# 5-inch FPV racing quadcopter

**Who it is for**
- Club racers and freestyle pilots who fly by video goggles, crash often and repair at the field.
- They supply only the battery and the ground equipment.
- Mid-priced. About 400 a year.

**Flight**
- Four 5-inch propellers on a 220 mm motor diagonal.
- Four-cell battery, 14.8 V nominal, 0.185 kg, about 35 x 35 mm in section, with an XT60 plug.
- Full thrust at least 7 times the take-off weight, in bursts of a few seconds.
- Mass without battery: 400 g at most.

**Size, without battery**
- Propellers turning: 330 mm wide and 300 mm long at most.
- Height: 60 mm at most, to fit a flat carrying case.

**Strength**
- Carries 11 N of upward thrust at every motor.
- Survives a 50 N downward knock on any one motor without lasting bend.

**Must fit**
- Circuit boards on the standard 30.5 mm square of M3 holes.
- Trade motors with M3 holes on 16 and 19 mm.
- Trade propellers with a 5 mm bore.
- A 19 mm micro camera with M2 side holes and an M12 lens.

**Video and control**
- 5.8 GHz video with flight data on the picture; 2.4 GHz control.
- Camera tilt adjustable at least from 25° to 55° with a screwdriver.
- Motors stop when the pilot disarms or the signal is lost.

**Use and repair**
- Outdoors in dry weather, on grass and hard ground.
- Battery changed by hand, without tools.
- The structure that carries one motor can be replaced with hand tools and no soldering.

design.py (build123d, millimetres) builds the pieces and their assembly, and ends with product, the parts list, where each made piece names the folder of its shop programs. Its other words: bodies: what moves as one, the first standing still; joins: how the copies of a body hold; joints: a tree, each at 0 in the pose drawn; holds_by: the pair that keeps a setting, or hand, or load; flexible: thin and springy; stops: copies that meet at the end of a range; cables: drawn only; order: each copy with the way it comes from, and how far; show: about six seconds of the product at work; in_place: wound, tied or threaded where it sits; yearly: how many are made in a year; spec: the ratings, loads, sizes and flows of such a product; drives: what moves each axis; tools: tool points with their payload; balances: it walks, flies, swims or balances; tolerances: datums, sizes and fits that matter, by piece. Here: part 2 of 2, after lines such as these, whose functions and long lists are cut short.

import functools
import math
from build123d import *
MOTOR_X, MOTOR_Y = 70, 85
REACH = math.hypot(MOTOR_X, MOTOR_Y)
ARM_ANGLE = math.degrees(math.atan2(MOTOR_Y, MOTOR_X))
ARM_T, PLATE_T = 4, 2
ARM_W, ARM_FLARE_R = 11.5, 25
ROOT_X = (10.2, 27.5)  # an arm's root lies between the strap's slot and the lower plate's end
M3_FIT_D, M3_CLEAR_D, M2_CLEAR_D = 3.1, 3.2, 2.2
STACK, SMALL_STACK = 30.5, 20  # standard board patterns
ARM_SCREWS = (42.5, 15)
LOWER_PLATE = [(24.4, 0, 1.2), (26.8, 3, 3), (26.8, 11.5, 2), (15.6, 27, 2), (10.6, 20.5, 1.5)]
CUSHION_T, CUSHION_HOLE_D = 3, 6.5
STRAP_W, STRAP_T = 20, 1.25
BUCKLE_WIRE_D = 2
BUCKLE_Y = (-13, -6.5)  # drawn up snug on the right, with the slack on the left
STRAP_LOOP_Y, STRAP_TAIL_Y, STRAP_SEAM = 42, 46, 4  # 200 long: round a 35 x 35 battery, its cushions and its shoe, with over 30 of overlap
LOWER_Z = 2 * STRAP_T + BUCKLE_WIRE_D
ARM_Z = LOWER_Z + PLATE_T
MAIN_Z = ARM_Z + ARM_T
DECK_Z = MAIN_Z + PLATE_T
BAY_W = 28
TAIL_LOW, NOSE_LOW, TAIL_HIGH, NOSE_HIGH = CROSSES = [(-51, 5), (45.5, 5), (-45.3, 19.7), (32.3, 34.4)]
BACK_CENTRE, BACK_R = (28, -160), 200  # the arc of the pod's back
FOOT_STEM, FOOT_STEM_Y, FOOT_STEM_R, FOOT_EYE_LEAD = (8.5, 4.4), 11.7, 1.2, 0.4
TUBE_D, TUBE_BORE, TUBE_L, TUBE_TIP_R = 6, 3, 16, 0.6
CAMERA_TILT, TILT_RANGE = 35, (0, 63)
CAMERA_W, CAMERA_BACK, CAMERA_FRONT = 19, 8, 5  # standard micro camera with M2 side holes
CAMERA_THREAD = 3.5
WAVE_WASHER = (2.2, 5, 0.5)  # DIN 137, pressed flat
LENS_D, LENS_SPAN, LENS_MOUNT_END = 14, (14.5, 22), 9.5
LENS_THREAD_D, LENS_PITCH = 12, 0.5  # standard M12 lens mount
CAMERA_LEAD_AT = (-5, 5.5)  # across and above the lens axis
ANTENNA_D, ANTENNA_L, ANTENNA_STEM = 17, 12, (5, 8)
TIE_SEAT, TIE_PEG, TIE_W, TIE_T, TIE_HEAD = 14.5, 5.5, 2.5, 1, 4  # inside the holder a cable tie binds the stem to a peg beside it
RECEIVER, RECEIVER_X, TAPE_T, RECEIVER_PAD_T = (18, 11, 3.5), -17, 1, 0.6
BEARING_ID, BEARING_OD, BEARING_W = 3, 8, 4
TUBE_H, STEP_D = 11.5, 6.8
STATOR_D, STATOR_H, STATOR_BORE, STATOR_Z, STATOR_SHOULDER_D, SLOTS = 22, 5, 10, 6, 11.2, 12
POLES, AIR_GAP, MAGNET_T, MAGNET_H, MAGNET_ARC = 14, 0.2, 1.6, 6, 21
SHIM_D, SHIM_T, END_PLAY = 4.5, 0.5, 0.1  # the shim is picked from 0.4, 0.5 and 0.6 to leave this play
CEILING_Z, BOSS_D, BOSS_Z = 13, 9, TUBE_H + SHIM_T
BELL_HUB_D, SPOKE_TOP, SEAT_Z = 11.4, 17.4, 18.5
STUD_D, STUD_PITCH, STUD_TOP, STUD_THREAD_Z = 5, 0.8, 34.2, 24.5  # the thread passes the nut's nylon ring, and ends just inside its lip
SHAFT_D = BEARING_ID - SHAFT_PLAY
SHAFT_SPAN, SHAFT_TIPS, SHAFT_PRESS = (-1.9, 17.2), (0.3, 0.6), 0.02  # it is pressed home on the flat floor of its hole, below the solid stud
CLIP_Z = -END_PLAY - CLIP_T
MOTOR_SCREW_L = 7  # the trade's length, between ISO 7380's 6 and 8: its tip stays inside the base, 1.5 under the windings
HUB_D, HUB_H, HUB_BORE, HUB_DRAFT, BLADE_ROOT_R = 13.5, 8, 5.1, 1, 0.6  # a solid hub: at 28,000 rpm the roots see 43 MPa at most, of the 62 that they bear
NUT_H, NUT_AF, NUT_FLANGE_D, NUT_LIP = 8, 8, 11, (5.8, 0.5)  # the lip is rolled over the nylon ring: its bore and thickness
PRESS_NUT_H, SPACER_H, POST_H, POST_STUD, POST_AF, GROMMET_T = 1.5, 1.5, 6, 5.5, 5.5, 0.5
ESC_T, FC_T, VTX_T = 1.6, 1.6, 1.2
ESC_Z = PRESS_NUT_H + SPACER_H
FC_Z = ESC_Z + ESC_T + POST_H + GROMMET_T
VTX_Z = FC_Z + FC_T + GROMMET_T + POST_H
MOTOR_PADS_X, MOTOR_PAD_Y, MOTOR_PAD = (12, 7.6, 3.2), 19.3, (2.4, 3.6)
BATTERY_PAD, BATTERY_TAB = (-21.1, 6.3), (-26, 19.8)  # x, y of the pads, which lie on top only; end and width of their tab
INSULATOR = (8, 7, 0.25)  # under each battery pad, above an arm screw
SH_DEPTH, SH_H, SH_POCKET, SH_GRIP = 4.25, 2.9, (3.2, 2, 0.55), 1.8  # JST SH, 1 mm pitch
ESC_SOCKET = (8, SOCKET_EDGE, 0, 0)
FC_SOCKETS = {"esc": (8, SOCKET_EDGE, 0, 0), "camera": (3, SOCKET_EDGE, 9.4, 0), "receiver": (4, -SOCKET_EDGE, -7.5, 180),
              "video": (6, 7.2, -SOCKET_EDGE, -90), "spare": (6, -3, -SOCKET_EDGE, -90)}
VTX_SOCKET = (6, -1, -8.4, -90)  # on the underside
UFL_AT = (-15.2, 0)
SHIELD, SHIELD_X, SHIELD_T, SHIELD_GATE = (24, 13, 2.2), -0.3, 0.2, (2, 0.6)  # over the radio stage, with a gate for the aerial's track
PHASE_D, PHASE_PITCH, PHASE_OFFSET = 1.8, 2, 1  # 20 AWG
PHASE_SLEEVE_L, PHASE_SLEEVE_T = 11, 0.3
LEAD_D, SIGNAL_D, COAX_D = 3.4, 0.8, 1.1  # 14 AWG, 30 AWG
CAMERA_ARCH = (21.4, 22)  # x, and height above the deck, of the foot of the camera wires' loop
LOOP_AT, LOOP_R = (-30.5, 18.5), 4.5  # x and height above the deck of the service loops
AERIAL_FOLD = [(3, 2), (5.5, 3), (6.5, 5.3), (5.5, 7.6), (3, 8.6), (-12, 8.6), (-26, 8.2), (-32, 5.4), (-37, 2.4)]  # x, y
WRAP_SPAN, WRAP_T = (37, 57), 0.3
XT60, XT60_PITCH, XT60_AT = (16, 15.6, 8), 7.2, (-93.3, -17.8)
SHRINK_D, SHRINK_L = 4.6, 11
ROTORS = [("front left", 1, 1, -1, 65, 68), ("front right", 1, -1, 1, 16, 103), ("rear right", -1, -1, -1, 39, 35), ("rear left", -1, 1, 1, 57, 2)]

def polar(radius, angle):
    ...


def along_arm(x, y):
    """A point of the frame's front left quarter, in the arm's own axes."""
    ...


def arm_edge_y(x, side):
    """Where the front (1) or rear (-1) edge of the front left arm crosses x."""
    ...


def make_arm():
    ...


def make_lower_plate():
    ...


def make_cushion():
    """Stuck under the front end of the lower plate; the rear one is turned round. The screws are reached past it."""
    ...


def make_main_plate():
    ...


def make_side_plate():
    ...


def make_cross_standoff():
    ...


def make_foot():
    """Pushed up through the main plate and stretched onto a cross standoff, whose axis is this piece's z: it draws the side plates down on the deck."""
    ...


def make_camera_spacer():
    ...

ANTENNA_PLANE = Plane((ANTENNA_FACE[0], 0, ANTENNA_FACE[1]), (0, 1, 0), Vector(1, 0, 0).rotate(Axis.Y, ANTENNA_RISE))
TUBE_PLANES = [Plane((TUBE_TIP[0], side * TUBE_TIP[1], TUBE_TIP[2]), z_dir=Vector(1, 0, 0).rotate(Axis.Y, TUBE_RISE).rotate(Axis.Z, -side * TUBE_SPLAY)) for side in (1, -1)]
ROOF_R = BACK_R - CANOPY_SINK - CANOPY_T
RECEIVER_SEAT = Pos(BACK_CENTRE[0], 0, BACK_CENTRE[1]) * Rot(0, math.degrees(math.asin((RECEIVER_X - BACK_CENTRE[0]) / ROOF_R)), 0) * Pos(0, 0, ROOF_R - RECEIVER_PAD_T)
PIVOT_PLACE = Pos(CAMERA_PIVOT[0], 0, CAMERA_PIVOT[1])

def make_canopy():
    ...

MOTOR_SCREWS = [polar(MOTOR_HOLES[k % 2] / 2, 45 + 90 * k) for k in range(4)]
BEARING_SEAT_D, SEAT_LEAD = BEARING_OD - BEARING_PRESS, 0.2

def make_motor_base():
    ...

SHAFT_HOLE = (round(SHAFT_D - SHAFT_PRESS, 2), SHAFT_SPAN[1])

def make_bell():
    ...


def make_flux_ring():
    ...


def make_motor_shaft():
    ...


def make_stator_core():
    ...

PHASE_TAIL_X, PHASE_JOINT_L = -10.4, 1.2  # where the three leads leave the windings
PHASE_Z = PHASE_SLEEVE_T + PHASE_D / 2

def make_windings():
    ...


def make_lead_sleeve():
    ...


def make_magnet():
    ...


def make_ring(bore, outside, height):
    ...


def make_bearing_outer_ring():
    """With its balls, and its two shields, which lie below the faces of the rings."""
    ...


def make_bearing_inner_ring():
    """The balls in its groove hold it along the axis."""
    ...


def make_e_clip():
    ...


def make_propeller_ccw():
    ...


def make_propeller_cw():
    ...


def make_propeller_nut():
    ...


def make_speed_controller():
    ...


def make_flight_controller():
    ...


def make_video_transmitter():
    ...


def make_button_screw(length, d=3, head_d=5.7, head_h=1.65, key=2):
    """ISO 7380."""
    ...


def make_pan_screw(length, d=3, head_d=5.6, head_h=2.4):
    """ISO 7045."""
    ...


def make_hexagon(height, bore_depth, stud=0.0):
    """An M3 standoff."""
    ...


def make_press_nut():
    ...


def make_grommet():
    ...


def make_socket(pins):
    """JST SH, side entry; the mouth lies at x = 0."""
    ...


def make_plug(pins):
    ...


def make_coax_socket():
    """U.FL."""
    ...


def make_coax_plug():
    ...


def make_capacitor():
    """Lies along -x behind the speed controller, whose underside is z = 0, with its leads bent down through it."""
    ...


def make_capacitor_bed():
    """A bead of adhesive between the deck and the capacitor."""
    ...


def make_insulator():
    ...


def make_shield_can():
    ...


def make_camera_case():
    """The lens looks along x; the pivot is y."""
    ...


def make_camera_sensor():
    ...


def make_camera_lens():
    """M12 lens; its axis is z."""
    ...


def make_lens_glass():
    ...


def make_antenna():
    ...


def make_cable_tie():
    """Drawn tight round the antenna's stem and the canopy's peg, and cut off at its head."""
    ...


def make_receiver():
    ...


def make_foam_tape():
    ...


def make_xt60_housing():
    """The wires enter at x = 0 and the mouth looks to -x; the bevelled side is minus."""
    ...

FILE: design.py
def make_xt60_pin():
    with BuildPart() as pin:
        with BuildSketch(Plane.YZ.offset(4)):
            Circle(1.75)
        extrude(amount=-XT60[0] - 3)
        fillet(pin.edges().sort_by(Axis.X)[0], 0.8)
        with Locations((-XT60[0], 0, 0)):
            Box(12, 0.4, 4, mode=Mode.SUBTRACT)
            Box(12, 4, 0.4, mode=Mode.SUBTRACT)
    return pin.part


def make_shrink_sleeve():
    with BuildPart() as sleeve:
        with BuildSketch(Plane.YZ):
            Circle(SHRINK_D / 2)
            Circle(1.75, mode=Mode.SUBTRACT)
        extrude(amount=SHRINK_L)
    return sleeve.part


def make_wire_wrap():
    """Tape round the front left arm and its three wires, in the arm's axes."""
    flare_end = along_arm(ROOT_X[1], arm_edge_y(ROOT_X[1], 1))[0] + ARM_FLARE_R * math.tan(math.radians(90 - ARM_ANGLE) / 2)
    with BuildPart() as wrap:
        for t, mode in ((WRAP_T, Mode.ADD), (0, Mode.SUBTRACT)):
            for x in (WRAP_SPAN[0], (WRAP_SPAN[0] + flare_end) / 2, flare_end, WRAP_SPAN[1]):
                front = -ARM_W / 2 - t - (ARM_FLARE_R - math.sqrt(ARM_FLARE_R**2 - max(flare_end - x, 0) ** 2))
                rear, top, half = ARM_W / 2 + t, ARM_T + PHASE_D + 0.1 + t, PHASE_PITCH + PHASE_D / 2
                with BuildSketch(Plane.YZ.offset(x)):
                    Polygon((front, -t), (rear, -t), (rear, ARM_T + t), (half - PHASE_OFFSET, top), (-half - PHASE_OFFSET, top), (front, ARM_T + t), align=None)
            loft(ruled=True, mode=mode)
    return wrap.part


def make_wire_wrap_mirrored():
    with BuildPart() as wrap:
        mirror(make_wire_wrap(), about=Plane.XZ)
    return wrap.part


def make_strap():
    """Sewn to one bar of the buckle, round the lower plate, through the buckle and back on itself."""
    waist, h = LOWER_PLATE[-1][1], STRAP_T / 2
    floor, stuck, under, over = h, 3 * h + 0.02, LOWER_Z - h, ARM_Z + h
    first, second = BUCKLE_Y
    with BuildLine() as run:
        Line((first - STRAP_SEAM, floor), (first, floor))
        TangentArc((first, floor), (first, under), tangent=(1, 0))
        Line((first, under), (-waist, under))
        TangentArc((-waist, under), (-waist, over), tangent=(-1, 0))
        Line((-waist, over), (STRAP_LOOP_Y, over))
        TangentArc((STRAP_LOOP_Y, over), (STRAP_LOOP_Y, stuck), tangent=(1, 0))
        FilletPolyline((STRAP_LOOP_Y, stuck), (second + 12, stuck), (second + 4, under), (second, under), radius=6)
        TangentArc((second, under), (second, floor), tangent=(-1, 0))
        Line((second, floor), (STRAP_TAIL_Y, floor))
    with BuildPart() as strap:
        with BuildSketch(Plane.YZ):
            trace(run.edges(), STRAP_T)
        extrude(amount=STRAP_W / 2, both=True)
        with BuildSketch():  # the round tip
            with Locations((0, STRAP_TAIL_Y - STRAP_W / 2)):
                Rectangle(STRAP_W, STRAP_W, align=(Align.CENTER, Align.MIN))
                Circle(STRAP_W / 2, mode=Mode.SUBTRACT)
        extrude(amount=STRAP_T + 0.01, mode=Mode.SUBTRACT)
    return strap.part


def make_buckle():
    with BuildPart() as buckle:
        with BuildSketch():
            RectangleRounded(STRAP_W + 0.4 + 2 * BUCKLE_WIRE_D, BUCKLE_Y[1] - BUCKLE_Y[0] + BUCKLE_WIRE_D, 2.2)
            RectangleRounded(STRAP_W + 0.4, BUCKLE_Y[1] - BUCKLE_Y[0] - BUCKLE_WIRE_D, 0.2, mode=Mode.SUBTRACT)
        extrude(amount=BUCKLE_WIRE_D / 2, both=True)
        fillet(buckle.edges().filter_by(Plane.XY), 0.48 * BUCKLE_WIRE_D)
    return buckle.part


# ======== Places ========
DECK = Pos(0, 0, DECK_Z)
FLIP = Rot(180, 0, 0)
QUARTERS = [(sx, sy) for _, sx, sy, *_ in ROTORS]
HEADINGS = [math.degrees(math.atan2(sy * MOTOR_Y, sx * MOTOR_X)) for sx, sy in QUARTERS]
ARMS = [Rot(0, 0, a) * (Pos(0, 0, ARM_Z) if sx == sy else Pos(0, 0, MAIN_Z) * FLIP) for a, (sx, sy) in zip(HEADINGS, QUARTERS)]
AXES = [Pos(sx * MOTOR_X, sy * MOTOR_Y, MAIN_Z) for sx, sy in QUARTERS]
MOTORS = [axis * Rot(0, 0, a) for axis, a in zip(AXES, HEADINGS)]
BELLS = [axis * Rot(0, 0, rotor[5]) for axis, rotor in zip(AXES, ROTORS)]
PROPELLERS = [axis * Pos(0, 0, SEAT_Z) * Rot(0, 0, rotor[4]) for axis, rotor in zip(AXES, ROTORS)]
POSTS = [DECK * Pos(sx * STACK / 2, sy * STACK / 2) for sx, sy in QUARTERS]
CLAMPS = [Pos(sx * ARM_SCREWS[0] / 2, sy * ARM_SCREWS[1] / 2) for sx, sy in QUARTERS]
OUTWARD = {1: Rot(-90, 0, 0), -1: Rot(90, 0, 0)}  # turns a piece's z to the left or the right
CAMERA = DECK * PIVOT_PLACE * Rot(0, -CAMERA_TILT, 0)
ANTENNA = DECK * ANTENNA_PLANE.location
RECEIVER_PLACE = DECK * RECEIVER_SEAT * Pos(0, 0, -TAPE_T)
XT60_PLACE = Pos(*XT60_AT, XT60[2] / 2)
COAX_PLACE = DECK * Pos(*UFL_AT, VTX_Z + VTX_T)


def socket_place(socket, z):
    return DECK * Pos(socket[1], socket[2], z) * Rot(0, 0, socket[3])


ESC_PORT = socket_place(ESC_SOCKET, ESC_Z + ESC_T)
FC_PORTS = {name: socket_place(socket, FC_Z + FC_T) for name, socket in FC_SOCKETS.items()}
VTX_PORT = socket_place(VTX_SOCKET, VTX_Z) * FLIP


# ======== Wiring ========
def cable(d, finish, points, first=None, last=None, on_camera=0):
    """A cable that runs smoothly through its points, of which the first few may tilt with the camera."""
    points = [Vector(p) for p in points]
    legs = [(b - a).normalized() for a, b in zip(points, points[1:])]
    spans = [(b - a).length for a, b in zip(points, points[1:])]
    ways = [Vector(first) if first else legs[0], *(a * n + b * m for a, b, m, n in zip(legs, legs[1:], spans, spans[1:])), Vector(last) if last else legs[-1]]
    return {"d": d, "finish": finish, "through": [["camera" if k < on_camera else "frame", list(p), list(w.normalized())] for k, (p, w) in enumerate(zip(points, ways))]}


def point(place, x, y, z):
    return (place * Pos(x, y, z)).position


def pin(port, k, pins):
    """Where wire k leaves the plug in this socket."""
    return point(port, SH_GRIP, k - (pins - 1) / 2, SH_POCKET[2] + SH_POCKET[1] / 2)


# From the wrap each phase wire climbs between the two lower boards and turns round the standoff: x, y, height above the deck
PHASE_TURNS = [[(20.3, 22.3, 3), (21.7, 15.2, 4.4), (21, 10.1, 6.8), (14.7, 7.4, 7.9), (9.5, 11.4, 7), (10.7, 17.8, 5.8)],
               [(22.9, 22.2, 2.8), (23, 15.4, 6.3), (20.7, 9.6, 9), (14.1, 6.4, 9.5), (8.5, 9.7, 8.4), (7, 15, 6)],
               [(25.2, 21, 2.3), (24.8, 14, 4.2), (21.7, 7.4, 8.9), (13.8, 4.6, 9.4), (6.7, 8.3, 8), (3.6, 14.4, 6)]]


def phase_wire(sx, sy, k):
    def on_arm(x, offset, height=PHASE_D / 2 + 0.05):
        p = Vector(x, (1 - k) * PHASE_PITCH - offset).rotate(Axis.Z, ARM_ANGLE)
        return p.X, p.Y, height - PLATE_T

    sleeved = [on_arm(REACH + PHASE_TAIL_X - x, 0, PHASE_Z) for x in (PHASE_JOINT_L, PHASE_SLEEVE_L - 2, PHASE_SLEEVE_L + 1)]
    run = [*sleeved, on_arm(WRAP_SPAN[1] + 10, PHASE_OFFSET), on_arm(WRAP_SPAN[1], PHASE_OFFSET),
           on_arm(WRAP_SPAN[0] + 4, PHASE_OFFSET), on_arm(WRAP_SPAN[0], PHASE_OFFSET), *PHASE_TURNS[k], (MOTOR_PADS_X[k], MOTOR_PAD_Y, ESC_Z + ESC_T + PHASE_D / 2)]
    return cable(PHASE_D, "black rubber", [(sx * x, sy * y, DECK_Z + z) for x, y, z in run])


def battery_lead(side, finish, slack):
    y, z = side * BATTERY_PAD[1], DECK_Z + ESC_Z + ESC_T + LEAD_D / 2
    cup = point(XT60_PLACE, 4, side * XT60_PITCH / 2, 0)
    through_slot = [(BATTERY_PAD[0], y, z), (-27, side * 7.1, z), (-34, side * 7.2, z - 2.2), (-39.5, side * 7, MAIN_Z + PLATE_T / 2)]
    return cable(LEAD_D, finish, [*through_slot, *slack, cup + Vector(SHRINK_L - 4, 0, 0), cup + Vector(3, 0, 0), cup], (-1, 0, 0))


def stack_wire(k, finish):
    a, b = pin(ESC_PORT, k, 8), pin(FC_PORTS["esc"], k, 8)
    return cable(SIGNAL_D, finish, [a, (a + b) / 2 + Vector((b.Z - a.Z) / 2, 0, 0), b], (1, 0, 0), (-1, 0, 0))


def video_wire(k, finish):
    a, b = pin(FC_PORTS["video"], k, 6), pin(VTX_PORT, 5 - k, 6)
    return cable(SIGNAL_D, finish, [a, a + Vector(-0.9, -3.1, 2.1), a + Vector(-3.1, -1.8, 5.9), b + Vector(2, -4.1, 1.2), b], (0, -1, 0), (0, 1, 0))


def camera_wire(k, finish):
    """Arches across the pod behind the camera, with slack for the whole tilt."""
    a, b = point(CAMERA, -CAMERA_BACK, CAMERA_LEAD_AT[0] + 1 - k, CAMERA_LEAD_AT[1]), pin(FC_PORTS["camera"], k, 3)
    x, z = CAMERA_ARCH[0], DECK_Z + CAMERA_ARCH[1]
    arch = [(x, (a.Y + b.Y) / 2 + u, z + v) for u, v in (polar((b.Y - a.Y) / 2, angle) for angle in range(180, -1, -45))]
    return cable(SIGNAL_D, finish, [a, a + Vector(-2.7, 0, -0.3), a + Vector(-4.4, 0, 1.2), *arch, b + Vector(3.2, 0, 3), b], point(CAMERA, -1, 0, 0) - CAMERA.position, (-1, 0, 0), 3)


def service_loop(start_y, end_y, turns):
    """A lead's slack, coiled behind the stack: it begins on top, heading for the tail. With it the canopy lifts 45 without a plug being pulled."""
    steps = round(8 * turns)
    return [(LOOP_AT[0] + u, start_y + (end_y - start_y) * k / steps, DECK_Z + LOOP_AT[1] + v) for k in range(steps + 1) for u, v in [polar(LOOP_R, 90 + 45 * k)]]


def receiver_wire(k, finish):
    a, b = point(RECEIVER_PLACE, -RECEIVER[0] / 2, -1.5 - k, -RECEIVER[2] / 2), pin(FC_PORTS["receiver"], k, 4)
    return cable(SIGNAL_D, finish, [a, *service_loop(a.Y, b.Y - 2, 1.5)[1:], b], point(RECEIVER_PLACE, -1, 0, 0) - RECEIVER_PLACE.position, (1, 0, 0))


def receiver_aerial(side, tube):
    """Coaxial, with a bare quarter wave of 31 at its end. It is stowed with its tip in the mouth of its guide; for flight the fold under the roof lets it be drawn out 25, clear of the side plates."""
    def under_roof(x, y):
        return x, side * y, DECK_Z + BACK_CENTRE[1] + math.sqrt((ROOF_R - 1.5) ** 2 - (x - BACK_CENTRE[0]) ** 2)

    a = point(RECEIVER_PLACE, RECEIVER[0] / 2, side * AERIAL_FOLD[0][1], -RECEIVER[2] / 2)
    return cable(SIGNAL_D, "grey plastic", [a, *[under_roof(x, y) for x, y in AERIAL_FOLD], *[point(DECK * tube.location, 0, 0, depth) for depth in (TUBE_L - 1, TUBE_L - 5, 0)]],
                 point(RECEIVER_PLACE, 1, 0, 0) - RECEIVER_PLACE.position)


def coax_lead():
    a, stem = point(COAX_PLACE, -3.5, 0, 1.8), ANTENNA_L + ANTENNA_STEM[1]
    return cable(COAX_D, "black plastic", [a, (-24, 0.6, a.Z), *service_loop(2, 5, 1.125), point(ANTENNA, 3.5, 7, stem + 7), point(ANTENNA, 1.2, 2.4, stem + 5.5), point(ANTENNA, 0, 0, stem + 1), point(ANTENNA, 0, 0, stem)], (-1, 0, 0))


# Rails:
#   VBAT  14.8 V (16.8 V full) from the XT60 plug: the speed controller's four bridges and its capacitor. The bridges step the voltage down, so 20 A lasting in each motor
#         (19,500 rpm, 10.7 V) take 58 A of the plug's 60, and 27 A (22,400 rpm, 12.7 V) take 93 A in bursts of seconds, which plug and board bear.
#         1 A of it goes through the eight-wire harness to the flight controller, and on through the video harness to the transmitter.
#         The spare socket, for a digital video unit in the transmitter's place, has the video socket's pin-out, so the harness does no harm in either.
#         The speed controller has no heat sink: it loses about 1 W in a hover and 13 W at 20 A a motor, which only the air of flight takes away
#   3.3 V on the speed controller: its four processors and the shunt's amplifier; the gate drivers take VBAT through a filter
#   5 V, 1 A from the flight controller's converter: camera (three wires)
#   4.5 V, 0.25 A from that converter or from USB, each through its own diode: receiver (four wires), 3.3 V regulator
#   3.3 V on the flight controller: processor, gyro, on-screen display, log memory
#   5 V and 3.3 V on the transmitter, from its own converter: power amplifier, synthesiser, processor
# Each motor, 27 A at most: one three-phase bridge of the speed controller, by three 20 AWG wires; sensorless, so no encoder or brake
# Camera video: flight controller (on-screen display), video harness, transmitter, coaxial cable, antenna
# Stop: disarming, or loss of the receiver's signal, stops the four motor signals; pulling the XT60 plug cuts all power
# Protection: no fuse, as is usual on racers; the flight controller reads the battery's voltage and the shunt's current, warns on the screen, and cuts the current back to 60 A after a burst of 3 s. The speed controller's firmware cuts the power back as its board heats up. A TVS array guards the USB socket
CABLES = [
    *[phase_wire(sx, sy, k) for sx, sy in QUARTERS for k in range(3)],
    battery_lead(-1, "#e5321e rubber", [(-45.5, -8, 5.8), (-53, -11.8, 3.8), (-62, -16.4, 3.6), (-72, -20.4, 3.8)]),
    battery_lead(1, "black rubber", [(-46, 5, 5.8), (-55, -0.8, 3.8), (-65, -7, 3.6), (-74, -12.2, 3.8)]),
    *[stack_wire(k, f"{colour} plastic") for k, colour in enumerate(("red", "black", "white", "white", "white", "white", "yellow", "green"))],
    *[video_wire(k, f"{colour} plastic") for k, colour in enumerate(("black", "red", "white", "yellow", "green", "blue"))],
    *[camera_wire(k, f"{colour} plastic") for k, colour in enumerate(("red", "black", "yellow"))],
    *[receiver_wire(k, "black plastic") for k in range(4)],
    *[receiver_aerial(side, tube) for side, tube in zip((1, -1), TUBE_PLANES)],
    coax_lead(),
]


# ======== Product ========
def copies(name, count, first=1):
    return [f"{name}-{k}" for k in range(first, first + count)]


def thread(male, d, pitch, start, end):
    return {"male": male, "d": d, "pitch": pitch, "from": list(start), "to": list(end)}


def put(names, way, travel):
    return {"put": [names] if isinstance(names, str) else names, "from": list(way), "travel": travel}


def facing(place, x=1, y=0, z=0):
    return point(place, x, y, z) - place.position


def rotor_parts(n):
    """Bell, propeller and nut of rotor n; the clockwise ones have left-hand threads."""
    pair = (n + 1) // 2
    return (f"Bell CCW-{pair}", f"Propeller CCW-{pair}", f"Bright propeller nut-{pair}") if ROTORS[n - 1][3] > 0 else (f"Bell CW-{pair}", f"Propeller CW-{pair}", f"Black propeller nut-{pair}")


def magnets(n):
    return copies("Magnet", POLES, POLES * (n - 1) + 1)


def bearing(k):
    return [f"Bearing outer ring-{k}", f"Bearing inner ring-{k}"]


def motor_steps(n):
    return [
        {"group": f"rotor {n}", "steps": [{"put": [rotor_parts(n)[0]]}, put(f"Motor shaft-{n}", BELOW, 25), put(f"Flux ring-{n}", BELOW, 20), put(magnets(n), BELOW, 15), put(f"Shim-{n}", BELOW, 20)]},
        {"group": f"motor {n}", "steps": [{"put": [f"Motor base-{n}"]}, put(bearing(2 * n - 1), BELOW, 8), put(bearing(2 * n), ABOVE, 8), put([f"Stator core-{n}", f"Windings-{n}"], ABOVE, 16),
                                          put(f"Lead sleeve-{n}", facing(MOTORS[n - 1], -1), 8), put(f"@rotor {n}", ABOVE, 20), put(f"E-clip-{n}", facing(BELLS[n - 1], -1), 18)]},
        put(f"@motor {n}", ABOVE, 10), put(copies("Motor screw", 4, 4 * n - 3), BELOW, 10)]


ABOVE, BELOW, LEFT, RIGHT = (0, 0, 1), (0, 0, -1), (0, 1, 0), (0, -1, 0)
FOUR = (1, 2, 3, 4)
# Socket, its board, its plug, its place
PORTS = [("Socket 8-pin-1", "Speed controller-1", "Plug 8-pin-1", ESC_PORT), ("Socket 8-pin-2", "Flight controller-1", "Plug 8-pin-2", FC_PORTS["esc"]),
         ("Socket 3-pin-1", "Flight controller-1", "Plug 3-pin-1", FC_PORTS["camera"]), ("Socket 4-pin-1", "Flight controller-1", "Plug 4-pin-1", FC_PORTS["receiver"]),
         ("Socket 6-pin-1", "Flight controller-1", "Plug 6-pin-1", FC_PORTS["video"]), ("Socket 6-pin-2", "Video transmitter-1", "Plug 6-pin-2", VTX_PORT),
         ("Socket 6-pin-3", "Flight controller-1", None, FC_PORTS["spare"])]
CARBON = {"material": "phenolic laminate", "finish": "#1c1d1e plastic"}
ARM_STOCK = {"material": "aluminium 7075-T6", "finish": "#1c1d1e anodised"}
PRINTED = {"material": "PETG", "finish": "#c8201c plastic"}
SOFT = {"material": "TPU", "finish": "#c8201c plastic"}
TINTED = {"material": "PC", "finish": "clear #8cf000 plastic"}
ANODISED = {"material": "aluminium 7075-T6", "finish": "#c0301e anodised"}
STUD = [thread(True, STUD_D, STUD_PITCH, (0, 0, STUD_THREAD_Z), (0, 0, STUD_TOP))]
NUT_THREAD = [thread(False, STUD_D, STUD_PITCH, (0, 0, 0), (0, 0, NUT_H - NUT_LIP[1]))]
STATOR = "wound stator of a brushless motor 2205, 2300 KV, 12 slots, 16.8 V 27 A"
BEARING = "ball bearing 693ZZ 3 x 8 x 4, radial play MC4"  # some of its play is left once it is pressed in
FPV_CAMERA = "micro FPV camera 19 mm, M12 lens, 5 V 0.6 W"
XT60_PLUG = "XT60 plug, male, 60 A"
BATTERY_STRAP = "hook-and-loop battery strap 20 x 200 with buckle"
NYLON = {"material": "PA6", "finish": "black plastic"}
CAMERA_PARTS = ["Camera case-1", "Camera sensor-1", "Camera lens-1", "Lens glass-1"]

product = {
    "name": "FPV racing quadcopter, 5 inch, 220 mm",
    "yearly": 400,
    "pieces": {
        "Arm": {"folder": "arm", **ARM_STOCK},
        "Main plate": {"folder": "main_plate", **CARBON},
        "Lower plate": {"folder": "lower_plate", **CARBON},
        "Side plate": {"folder": "side_plate", **CARBON},
        "Canopy": {"folder": "canopy", **PRINTED},
        "Foot": {"folder": "foot", **SOFT},
        "Camera spacer": {"folder": "camera_spacer", **PRINTED},
        "Cross standoff": {"folder": "cross_standoff", "material": "aluminium 6061-T6", "finish": "black anodised"},
        "Motor base": {"folder": "motor_base", **ANODISED},
        "Bell CCW": {"folder": "bell_ccw", **ANODISED, "threads": STUD},
        "Bell CW": {"folder": "bell_cw", **ANODISED, "threads": STUD},  # its thread and the black nut's are left-handed
        "Flux ring": {"folder": "flux_ring", "material": "mild steel S235", "finish": "blackened steel"},
        "Motor shaft": {"folder": "motor_shaft", "material": "stainless steel 420", "finish": "stainless steel"},
        "Propeller CCW": {"folder": "propeller_ccw", **TINTED},
        "Propeller CW": {"folder": "propeller_cw", **TINTED},
        "Speed controller": {"folder": "speed_controller", "material": "FR4", "finish": "black plastic"},
        "Flight controller": {"folder": "flight_controller", "material": "FR4", "finish": "black plastic"},
        "Video transmitter": {"folder": "video_transmitter", "material": "FR4", "finish": "black plastic"},
        "Stator core": {"bought": STATOR, "material": "electrical steel M270-35A", "finish": "dark grey paint", "grams": 6},
        "Windings": {"bought": STATOR, "material": "copper", "finish": "copper", "grams": 5.5},
        "Magnet": {"bought": "neodymium arc magnet N52H 4.4 x 6 x 1.6 for a brushless motor's rotor", "material": "neodymium", "finish": "nickel", "grams": 0.3},
        "Bearing outer ring": {"bought": BEARING, "material": "bearing steel 100Cr6", "finish": "steel", "grams": 0.55},
        "Bearing inner ring": {"bought": BEARING, "material": "bearing steel 100Cr6", "finish": "steel", "grams": 0.25},
        "Shim": {"bought": "brass shim washer 3 x 4.5 x 0.5", "material": "brass C260", "finish": "brass"},
        "E-clip": {"bought": "DIN6799 2.3"},
        "Bright propeller nut": {"bought": "flanged nylon-insert lock nut M5", "material": "steel", "finish": "nickel", "grams": 2, "threads": NUT_THREAD},
        "Black propeller nut": {"bought": "flanged nylon-insert lock nut M5, left-hand", "material": "steel", "finish": "blackened steel", "grams": 2, "threads": NUT_THREAD},
        # Motor, arm, stack and side screws are set with medium thread locker, which is not listed as a join
        "Motor screw": {"bought": f"button head screw M3 x {MOTOR_SCREW_L}, as sold with motors for 4 mm arms", "material": "steel", "finish": "blackened steel",
                        "threads": [thread(True, 3, 0.5, (0, 0, 0), (0, 0, -MOTOR_SCREW_L))]},
        "Arm screw": {"bought": "ISO7380 M3x10", "finish": "stainless steel"},
        "Stack screw": {"bought": "ISO7380 M3x16", "finish": "blackened steel"},
        "Side screw": {"bought": "ISO7380 M3x8", "finish": "blackened steel"},
        "Camera screw": {"bought": "ISO7045 M2x10", "finish": "blackened steel"},
        "Wave washer": {"bought": "DIN137 M2", "finish": "blackened steel"},
        "Press nut": {"bought": "CLINCH M3"},  # the knurled broaching kind, for laminates
        "Board spacer": {"bought": "nylon spacer 3.2 x 6 x 1.5", **NYLON},
        # The low nylon standoffs engage 3 mm of thread, which bears 500 N; a crash at 100 g asks 5 N of each
        "Lower standoff": {"bought": "nylon hexagon standoff M3 x 6, male-female", **NYLON,
                           "threads": [thread(False, 3, 0.5, (0, 0, 0), (0, 0, POST_H - 1.5)), thread(True, 3, 0.5, (0, 0, POST_H), (0, 0, POST_H + POST_STUD))]},
        "Upper standoff": {"bought": "nylon hexagon standoff M3 x 6, female-female", **NYLON, "threads": [thread(False, 3, 0.5, (0, 0, 0), (0, 0, POST_H))]},
        "Board screw": {"bought": "nylon pan head screw M3 x 4", **NYLON, "threads": [thread(True, 3, 0.5, (0, 0, 0), (0, 0, -4))]},
        "Grommet": {"bought": "silicone damping grommet M3 for a 4 mm hole", "material": "silicone", "finish": "black rubber"},
        **{f"Socket {n}-pin": {"bought": f"JST SH socket SM0{n}B-SRSS-TB, {n} pins, 1 A", "material": "PA6", "finish": "#f0e4d0 plastic"} for n in (3, 4, 6, 8)},
        **{f"Plug {n}-pin": {"bought": f"JST SH plug SHR-0{n}V-S, {n} pins, 1 A", "material": "PA6", "finish": "white plastic"} for n in (3, 4, 6, 8)},
        "Coax socket": {"bought": "U.FL coaxial socket 50 ohm", "material": "brass C260", "finish": "gold"},
        "Coax plug": {"bought": "U.FL coaxial plug 50 ohm", "material": "brass C260", "finish": "gold"},
        "Capacitor": {"bought": "low-ESR electrolytic capacitor 470 uF 35 V, 10 x 12.5", "material": "aluminium", "finish": "black plastic", "grams": 1.8},
        "Capacitor bed": {"bought": "neutral-cure silicone adhesive, 0.1 ml", "material": "silicone", "finish": "black rubber"},
        "Insulator": {"bought": "self-adhesive aramid insulating paper 8 x 7 x 0.25", "material": "card", "finish": "black plastic"},
        "Shield can": {"bought": "surface-mount RF shield can 24 x 13 x 2.2", "material": "nickel silver", "finish": "nickel"},
        "Camera case": {"bought": FPV_CAMERA, "material": "PC", "finish": "#3a2450 plastic", "grams": 2.5,
                        "threads": [thread(False, LENS_THREAD_D, LENS_PITCH, (LENS_MOUNT_END, 0, 0), (2, 0, 0)),  # the two M2 threads are brass inserts
                                    *[thread(False, 2, 0.4, (0, side * CAMERA_W / 2, 0), (0, side * (CAMERA_W / 2 - CAMERA_THREAD - 1), 0)) for side in (1, -1)]]},
        "Camera sensor": {"bought": FPV_CAMERA, "material": "FR4", "finish": "green plastic", "grams": 1.2},
        "Camera lens": {"bought": FPV_CAMERA, "material": "aluminium", "finish": "black anodised", "grams": 4,
                        "threads": [thread(True, LENS_THREAD_D, LENS_PITCH, (0, 0, LENS_MOUNT_END), (0, 0, 2))]},
        "Lens glass": {"bought": FPV_CAMERA, "material": "glass", "finish": "#1a2038 plastic", "grams": 0.2},
        "Antenna": {"bought": "stubby circular-polarised antenna 5.8 GHz", "material": "ABS", "finish": "#2a2b2d plastic", "grams": 3.5},
        "Cable tie": {"bought": "nylon cable tie 2.5 x 100", **NYLON, "flexible": True},
        "Receiver": {"bought": "radio receiver module 2.4 GHz, sleeved, 5 V 0.3 W", "material": "FR4", "finish": "black plastic", "grams": 1.7},
        "Foam tape": {"bought": "double-sided foam tape 16 x 9 x 1", "material": "foam", "finish": "dark grey rubber"},
        "XT60 housing": {"bought": XT60_PLUG, "material": "PA6", "finish": "#f6d433 plastic", "grams": 1.3},
        "XT60 pin": {"bought": XT60_PLUG, "material": "brass C360", "finish": "gold", "grams": 1.1},
        "Red sleeve": {"bought": "heat-shrink sleeve 5 x 11, red", "material": "rubber", "finish": "#d83a28 rubber"},
        "Black sleeve": {"bought": "heat-shrink sleeve 5 x 11, black", "material": "rubber", "finish": "black rubber"},
        "Lead sleeve": {"bought": "heat-shrink sleeve 5 x 11, black, as shrunk on a motor's leads", "material": "rubber", "finish": "black rubber"},
        "Wire wrap": {"bought": "PVC insulating tape 20 mm, as wound on the front left and rear right arms", "material": "PVC", "finish": "black rubber", "flexible": True},
        "Wire wrap mirrored": {"bought": "PVC insulating tape 20 mm, as wound on the front right and rear left arms", "material": "PVC", "finish": "black rubber", "flexible": True},
        "Cushion": {"bought": "self-adhesive neoprene rubber sheet 3 mm, 60 Shore A, cut to shape", "material": "rubber", "finish": "black rubber"},
        "Strap": {"bought": BATTERY_STRAP, "material": "fabric", "finish": "black fabric", "grams": 3.5},
        "Buckle": {"bought": BATTERY_STRAP, "material": "steel", "finish": "blackened steel", "grams": 1.4},
    },
    "bodies": {
        "frame": ["Main plate-1"],
        **{f"{ROTORS[n - 1][0]} rotor": [*rotor_parts(n), f"Flux ring-{n}", f"Motor shaft-{n}", f"Shim-{n}", f"E-clip-{n}", *copies("Bearing inner ring", 2, 2 * n - 1), *magnets(n)] for n in FOUR},
        "camera": [*CAMERA_PARTS, *copies("Camera screw", 2), *copies("Wave washer", 2), *copies("Camera spacer", 2)],
    },
    "joins": [
        *[[nut, "Main plate-1", "press"] for nut in copies("Press nut", 8)],
        *[[f"Bearing outer ring-{k}", f"Motor base-{(k + 1) // 2}", "press"] for k in range(1, 9)],
        *[[f"Stator core-{n}", f"Motor base-{n}", "glue"] for n in FOUR],
        *[[f"Motor shaft-{n}", rotor_parts(n)[0], "press"] for n in FOUR],
        *[[f"Flux ring-{n}", rotor_parts(n)[0], "glue"] for n in FOUR],
        *[[magnet, f"Flux ring-{n}", "glue"] for n in FOUR for magnet in magnets(n)],
        *[[f"E-clip-{n}", f"Motor shaft-{n}", "snap"] for n in FOUR],
        *[[socket, board, "solder"] for socket, board, _, _ in PORTS],
        ["Coax socket-1", "Video transmitter-1", "solder"], ["Shield can-1", "Video transmitter-1", "solder"], ["Capacitor-1", "Speed controller-1", "solder"],
        ["Capacitor bed-1", "Capacitor-1", "glue"], ["Capacitor bed-1", "Main plate-1", "glue"],
        *[[insulator, "Speed controller-1", "glue"] for insulator in copies("Insulator", 2)],
        *[[cushion, "Lower plate-1", "glue"] for cushion in copies("Cushion", 2)],
        *[[f"Foot-{n}", other, "press"] for n in FOUR for other in ("Main plate-1", f"Cross standoff-{(n + 1) // 2}")],
        *[[plug, socket, "press"] for socket, _, plug, _ in PORTS if plug],  # held by their sprung contacts and friction ribs, and pulled by hand
        ["Coax plug-1", "Coax socket-1", "press"],  # it snaps over a bead on the socket
        ["Lens glass-1", "Camera lens-1", "glue"],  # held by the bought lens's bezel
        ["Cable tie-1", "Antenna-1", "tie"], ["Cable tie-1", "Canopy-1", "tie"], ["Foam tape-1", "Canopy-1", "glue"], ["Receiver-1", "Foam tape-1", "glue"],
        ["Red sleeve-1", "XT60 pin-1", "crimp"], ["Black sleeve-1", "XT60 pin-2", "crimp"],  # shrunk on with heat over the soldered cups
        *[[f"Lead sleeve-{n}", f"Windings-{n}", "crimp"] for n in FOUR],  # shrunk on likewise
        ["Wire wrap-1", "Arm-1", "glue"], ["Wire wrap mirrored-1", "Arm-2", "glue"], ["Wire wrap-2", "Arm-3", "glue"], ["Wire wrap mirrored-2", "Arm-4", "glue"],
        ["Strap-1", "Lower plate-1", "tie"],  # threaded between the plates and closed by its hooks and loops; the buckle is sewn on
    ],

    "tolerances": {
        **{bell: {"features": [{"at": [SHAFT_HOLE[0] / 2, 0, (BOSS_Z + SHAFT_HOLE[1]) / 2], "size": "H6"}]} for bell in ("Bell CW", "Bell CCW")},
        "Motor shaft": {"features": [{"at": [SHAFT_D / 2, 0, sum(SHAFT_SPAN) / 2], "size": "h5"}]},
        "Motor base": {"features": [{"at": [BEARING_SEAT_D / 2, 0, z], "size": "H5"} for z in (BEARING_W / 2, TUBE_H - BEARING_W / 2)]},
    },
    "joints": [
        *[{"name": f"{name} rotor", "type": "hinge", "on": "frame", "moves": f"{name} rotor", "at": list(point(axis, 0, 0, STATOR_Z)), "axis": [0, 0, 1]} for (name, *_), axis in zip(ROTORS, AXES)],
        {"name": "camera tilt", "type": "hinge", "on": "frame", "moves": "camera", "at": list(CAMERA.position), "axis": [0, -1, 0],
         "range": [a - CAMERA_TILT for a in TILT_RANGE], "holds_by": ["Camera spacer-1", "Side plate-1"]},  # clamped by the two screws, which the wave washers lock
    ],
    "stops": [{"joint": "camera tilt", "at": a - CAMERA_TILT, "between": ["Camera lens-1", "Canopy-1"]} for a in TILT_RANGE],
    # 4.15 mN m an ampere: 20 A lasting, 27 A at most; 2300 rpm a volt at 14.8 V
    "drives": [{"joint": f"{ROTORS[n - 1][0]} rotor", "by": [f"Stator core-{n}", magnets(n)[0]], "rated": 0.083, "peak": 0.11, "speed": 204000} for n in FOUR],
    "tools": [{"on": "Lower plate-1", "at": [0, 0, LOWER_Z], "payload_kg": 0.185}],  # a four-cell 1500 mAh battery in the strap
    "balances": True,
    "cables": CABLES,
    "order": [
        {"put": ["Main plate-1"]}, put(copies("Press nut", 8), ABOVE, 5),
        *[put(f"Arm-{n}", BELOW, 10) for n in FOUR], put("Lower plate-1", BELOW, 10),
        put(copies("Arm screw", 4), BELOW, 14), put(copies("Stack screw", 4), BELOW, 20), put(copies("Cushion", 2), BELOW, 8),
        *[step for n in FOUR for step in motor_steps(n)],
        put("Buckle-1", BELOW, 8), {"put": ["Strap-1"], "in_place": "threaded"},
        put(copies("Board spacer", 4), ABOVE, 10),
        {"group": "speed controller", "steps": [{"put": ["Speed controller-1"]}, put("Socket 8-pin-1", ABOVE, 5), put("Capacitor-1", ABOVE, 8), put(copies("Insulator", 2), BELOW, 5)]},
        put("@speed controller", ABOVE, 12), put(copies("Lower standoff", 4), ABOVE, 10), {"put": ["Capacitor bed-1"], "in_place": "poured"},
        {"group": "battery plug", "steps": [{"put": ["XT60 housing-1", *copies("XT60 pin", 2)]}, put(["Red sleeve-1", "Black sleeve-1"], (1, 0, 0), 8)]},
        put("@battery plug", (-1, 0, 0), 20),  # its leads go up through the main plate's slots; they and the phase wires are soldered to the speed controller now
        {"put": [*copies("Wire wrap", 2), *copies("Wire wrap mirrored", 2)], "in_place": "wound"},
        {"group": "flight controller", "steps": [{"put": ["Flight controller-1"]}, put([socket for socket, board, _, _ in PORTS if board == "Flight controller-1"], ABOVE, 5), put(copies("Grommet", 4), ABOVE, 5)]},
        put("@flight controller", ABOVE, 12), put(copies("Upper standoff", 4), ABOVE, 8),
        {"group": "video transmitter", "steps": [{"put": ["Video transmitter-1"]}, put("Socket 6-pin-2", BELOW, 5), put(["Coax socket-1", "Shield can-1"], ABOVE, 5)]},
        put("@video transmitter", ABOVE, 8), put(copies("Board screw", 4), ABOVE, 8),
        put(copies("Foot", 4), BELOW, 14),
        # The antenna's lead goes through the holder with its plug first, and the receiver's aerials are pushed into their guides
        {"group": "canopy", "steps": [{"put": ["Canopy-1"]}, put("Antenna-1", facing(ANTENNA, 0, 0, -1), 22), {"put": ["Cable tie-1"], "in_place": "tied"},
                                      put("Foam tape-1", facing(RECEIVER_PLACE, 0, 0, -1), 30), put("Receiver-1", facing(RECEIVER_PLACE, 0, 0, -1), 30)]},
        # The plugs go in while the canopy is held above the stack on its service loops, and the camera beside it
        *[put(plug, facing(place), 8) for _, _, plug, place in PORTS if plug], put("Coax plug-1", ABOVE, 5),
        put("@canopy", ABOVE, 30), put(copies("Cross standoff", 4), LEFT, 32),
        {"put": CAMERA_PARTS, "path": [list(facing(CAMERA, -2)), [0, 30, 0]]},
        put("Camera spacer-1", LEFT, 10), put("Side plate-1", LEFT, 10), put("Wave washer-1", LEFT, 5), put([*copies("Side screw", 4), "Camera screw-1"], LEFT, 14),
        put("Camera spacer-2", RIGHT, 10), put("Side plate-2", RIGHT, 10), put("Wave washer-2", RIGHT, 5), put([*copies("Side screw", 4, 5), "Camera screw-2"], RIGHT, 14),
        put([rotor_parts(n)[1] for n in FOUR], ABOVE, 20), put([rotor_parts(n)[2] for n in FOUR], ABOVE, 12),
    ],
    "show": [
        {"move": {"camera tilt": -30}, "seconds": 0.8}, {"move": {"camera tilt": 20}, "seconds": 1}, {"move": {"camera tilt": 0}, "seconds": 0.5},
        {"move": {f"{name} rotor": 360 * sense for name, _, _, sense, *_ in ROTORS}, "seconds": 1.2, "steady": True},
        {"move": {f"{name} rotor": 2880 * sense for name, _, _, sense, *_ in ROTORS}, "seconds": 3, "steady": True},
    ],
    "spec": {"grams": 370,
             "volts": 14.8, "mates": [["Main plate-1", f"holes {STACK}"]],
             "loads": [{"on": "Motor base-1", "newtons": 50, "way": list(BELOW)},  # a knock
                       *[{"on": f"Motor base-{n}", "newtons": 11, "way": list(ABOVE)} for n in FOUR]]},  # full thrust
}

if __name__ == "__main__":
    arm, side_plate, foot, cross, spacer = make_arm(), make_side_plate(), make_foot(), make_cross_standoff(), make_camera_spacer()
    base, bell, ring, shaft, core, windings, magnet = make_motor_base(), make_bell(), make_flux_ring(), make_motor_shaft(), make_stator_core(), make_windings(), make_magnet()
    outer_ring, inner_ring, shim, clip = make_bearing_outer_ring(), make_bearing_inner_ring(), make_ring(BEARING_ID + 0.05, SHIM_D, SHIM_T), make_e_clip()
    ccw, cw, propeller_nut = make_propeller_ccw(), make_propeller_cw(), make_propeller_nut()
    screw, camera_screw, board_screw = {length: make_button_screw(length) for length in (MOTOR_SCREW_L, 8, 10, 16)}, make_pan_screw(10, 2, 4, 1.6), make_pan_screw(4)
    press_nut, wave_washer, board_spacer, grommet = make_press_nut(), make_ring(*WAVE_WASHER), make_ring(M3_CLEAR_D, 6, SPACER_H), make_grommet()
    lower_post, upper_post = make_hexagon(POST_H, POST_H - 1.5, POST_STUD), make_hexagon(POST_H, POST_H)
    socket, plug = {n: make_socket(n) for n in (3, 4, 6, 8)}, {n: make_plug(n) for n in (3, 4, 6, 8)}
    wrap, wrap_mirrored, xt60_pin, sleeve = make_wire_wrap(), make_wire_wrap_mirrored(), make_xt60_pin(), make_shrink_sleeve()
    lead_sleeve, insulator, cushion = make_lead_sleeve(), make_insulator(), make_cushion()
    assembly = Compound(children=[
        Pos(0, 0, MAIN_Z) * make_main_plate(),  # Main plate-1
        Pos(0, 0, LOWER_Z) * make_lower_plate(),  # Lower plate-1
        *[Pos(0, 0, LOWER_Z - CUSHION_T) * Rot(0, 0, angle) * cushion for angle in (0, 180)],  # Cushion
        *[place * arm for place in ARMS],  # Arm
        *[place * press_nut for place in [DECK * clamp for clamp in CLAMPS] + POSTS],  # Press nut
        *[place * Pos(0, 0, LOWER_Z) * FLIP * screw[10] for place in CLAMPS],  # Arm screw
        *[place * Pos(0, 0, LOWER_Z - DECK_Z) * FLIP * screw[16] for place in POSTS],  # Stack screw
        *[place * base for place in MOTORS],  # Motor base
        *[place * Pos(*hole, -ARM_T) * FLIP * screw[MOTOR_SCREW_L] for place in MOTORS for hole in MOTOR_SCREWS],  # Motor screw
        *[place * core for place in MOTORS],  # Stator core
        *[place * windings for place in MOTORS],  # Windings
        *[place * lead_sleeve for place in MOTORS],  # Lead sleeve
        *[place * Pos(0, 0, z) * outer_ring for place in MOTORS for z in (0, TUBE_H - BEARING_W)],  # Bearing outer ring
        *[place * Pos(0, 0, z) * inner_ring for place in MOTORS for z in (0, TUBE_H - BEARING_W)],  # Bearing inner ring
        *[place * shaft for place in BELLS],  # Motor shaft
        *[place * Pos(0, 0, TUBE_H) * shim for place in BELLS],  # Shim
        *[place * Pos(0, 0, CLIP_Z) * clip for place in BELLS],  # E-clip
        *[place * bell for place in BELLS[0::2]],  # Bell CW
        *[place * bell for place in BELLS[1::2]],  # Bell CCW
        *[place * ring for place in BELLS],  # Flux ring
        *[place * Rot(0, 0, 360 / POLES * k) * magnet for place in BELLS for k in range(POLES)],  # Magnet
        *[place * cw for place in PROPELLERS[0::2]],  # Propeller CW
        *[place * ccw for place in PROPELLERS[1::2]],  # Propeller CCW
        *[place * Pos(0, 0, HUB_H) * propeller_nut for place in PROPELLERS[0::2]],  # Black propeller nut
        *[place * Pos(0, 0, HUB_H) * propeller_nut for place in PROPELLERS[1::2]],  # Bright propeller nut
        *[place * Pos(0, 0, PRESS_NUT_H) * board_spacer for place in POSTS],  # Board spacer
        DECK * Pos(0, 0, ESC_Z) * make_speed_controller(),  # Speed controller-1
        DECK * Pos(0, 0, ESC_Z) * make_capacitor(),  # Capacitor-1
        DECK * make_capacitor_bed(),  # Capacitor bed-1
        *[DECK * Pos(-ARM_SCREWS[0] / 2, side * (BATTERY_TAB[1] - INSULATOR[1]) / 2, ESC_Z) * insulator for side in (1, -1)],  # Insulator
        *[place * Pos(0, 0, ESC_Z + ESC_T) * Rot(0, 0, 30) * lower_post for place in POSTS],  # Lower standoff
        DECK * Pos(0, 0, FC_Z) * make_flight_controller(),  # Flight controller-1
        *[place * Pos(0, 0, FC_Z) * grommet for place in POSTS],  # Grommet
        *[place * Pos(0, 0, VTX_Z - POST_H) * Rot(0, 0, 30) * upper_post for place in POSTS],  # Upper standoff
        DECK * Pos(0, 0, VTX_Z) * make_video_transmitter(),  # Video transmitter-1
        *[place * Pos(0, 0, VTX_Z + VTX_T) * board_screw for place in POSTS],  # Board screw
        *[place * socket[8] for place in (ESC_PORT, FC_PORTS["esc"])],  # Socket 8-pin
        *[place * plug[8] for place in (ESC_PORT, FC_PORTS["esc"])],  # Plug 8-pin
        *[place * socket[6] for place in (FC_PORTS["video"], VTX_PORT, FC_PORTS["spare"])],  # Socket 6-pin
        *[place * plug[6] for place in (FC_PORTS["video"], VTX_PORT)],  # Plug 6-pin
        FC_PORTS["receiver"] * socket[4],  # Socket 4-pin-1
        FC_PORTS["receiver"] * plug[4],  # Plug 4-pin-1
        FC_PORTS["camera"] * socket[3],  # Socket 3-pin-1
        FC_PORTS["camera"] * plug[3],  # Plug 3-pin-1
        DECK * Pos(SHIELD_X, 0, VTX_Z + VTX_T) * make_shield_can(),  # Shield can-1
        COAX_PLACE * make_coax_socket(),  # Coax socket-1
        COAX_PLACE * make_coax_plug(),  # Coax plug-1
        *[DECK * Pos(x, side * FOOT_STEM_Y, z) * Rot(0, 0, 90 + 90 * side) * OUTWARD[-1] * foot for x, z in (TAIL_LOW, NOSE_LOW) for side in (1, -1)],  # Foot
        DECK * make_canopy(),  # Canopy-1
        *[DECK * Pos(x, -BAY_W / 2, z) * OUTWARD[1] * cross for x, z in CROSSES],  # Cross standoff
        DECK * Pos(0, BAY_W / 2 + PLATE_T, 0) * OUTWARD[-1] * side_plate,  # Side plate-1
        DECK * Pos(0, -BAY_W / 2, 0) * OUTWARD[-1] * side_plate,  # Side plate-2
        *[DECK * Pos(x, side * (BAY_W / 2 + PLATE_T), z) * OUTWARD[side] * screw[8] for side in (1, -1) for x, z in CROSSES],  # Side screw
        CAMERA * make_camera_case(),  # Camera case-1
        CAMERA * make_camera_sensor(),  # Camera sensor-1
        CAMERA * Rot(0, 90, 0) * make_camera_lens(),  # Camera lens-1
        CAMERA * Rot(0, 90, 0) * make_lens_glass(),  # Lens glass-1
        *[CAMERA * Pos(0, side * CAMERA_W / 2, 0) * OUTWARD[side] * spacer for side in (1, -1)],  # Camera spacer
        *[CAMERA * Pos(0, side * (BAY_W / 2 + PLATE_T), 0) * OUTWARD[side] * wave_washer for side in (1, -1)],  # Wave washer
        *[CAMERA * Pos(0, side * (BAY_W / 2 + PLATE_T + WAVE_WASHER[2]), 0) * OUTWARD[side] * camera_screw for side in (1, -1)],  # Camera screw
        ANTENNA * make_antenna(),  # Antenna-1
        ANTENNA * Pos(0, 0, TIE_SEAT) * make_cable_tie(),  # Cable tie-1
        DECK * RECEIVER_SEAT * make_foam_tape(),  # Foam tape-1
        RECEIVER_PLACE * make_receiver(),  # Receiver-1
        XT60_PLACE * make_xt60_housing(),  # XT60 housing-1
        *[XT60_PLACE * Pos(0, side * XT60_PITCH / 2) * xt60_pin for side in (-1, 1)],  # XT60 pin
        XT60_PLACE * Pos(0, -XT60_PITCH / 2) * sleeve,  # Red sleeve-1
        XT60_PLACE * Pos(0, XT60_PITCH / 2) * sleeve,  # Black sleeve-1
        *[Rot(0, 0, heading) * Pos(0, 0, ARM_Z) * wrap for heading in HEADINGS[0::2]],  # Wire wrap
        *[Rot(0, 0, heading) * Pos(0, 0, ARM_Z) * wrap_mirrored for heading in HEADINGS[1::2]],  # Wire wrap mirrored
        make_strap(),  # Strap-1
        Pos(0, sum(BUCKLE_Y) / 2, LOWER_Z / 2) * make_buckle(),  # Buckle-1
    ])
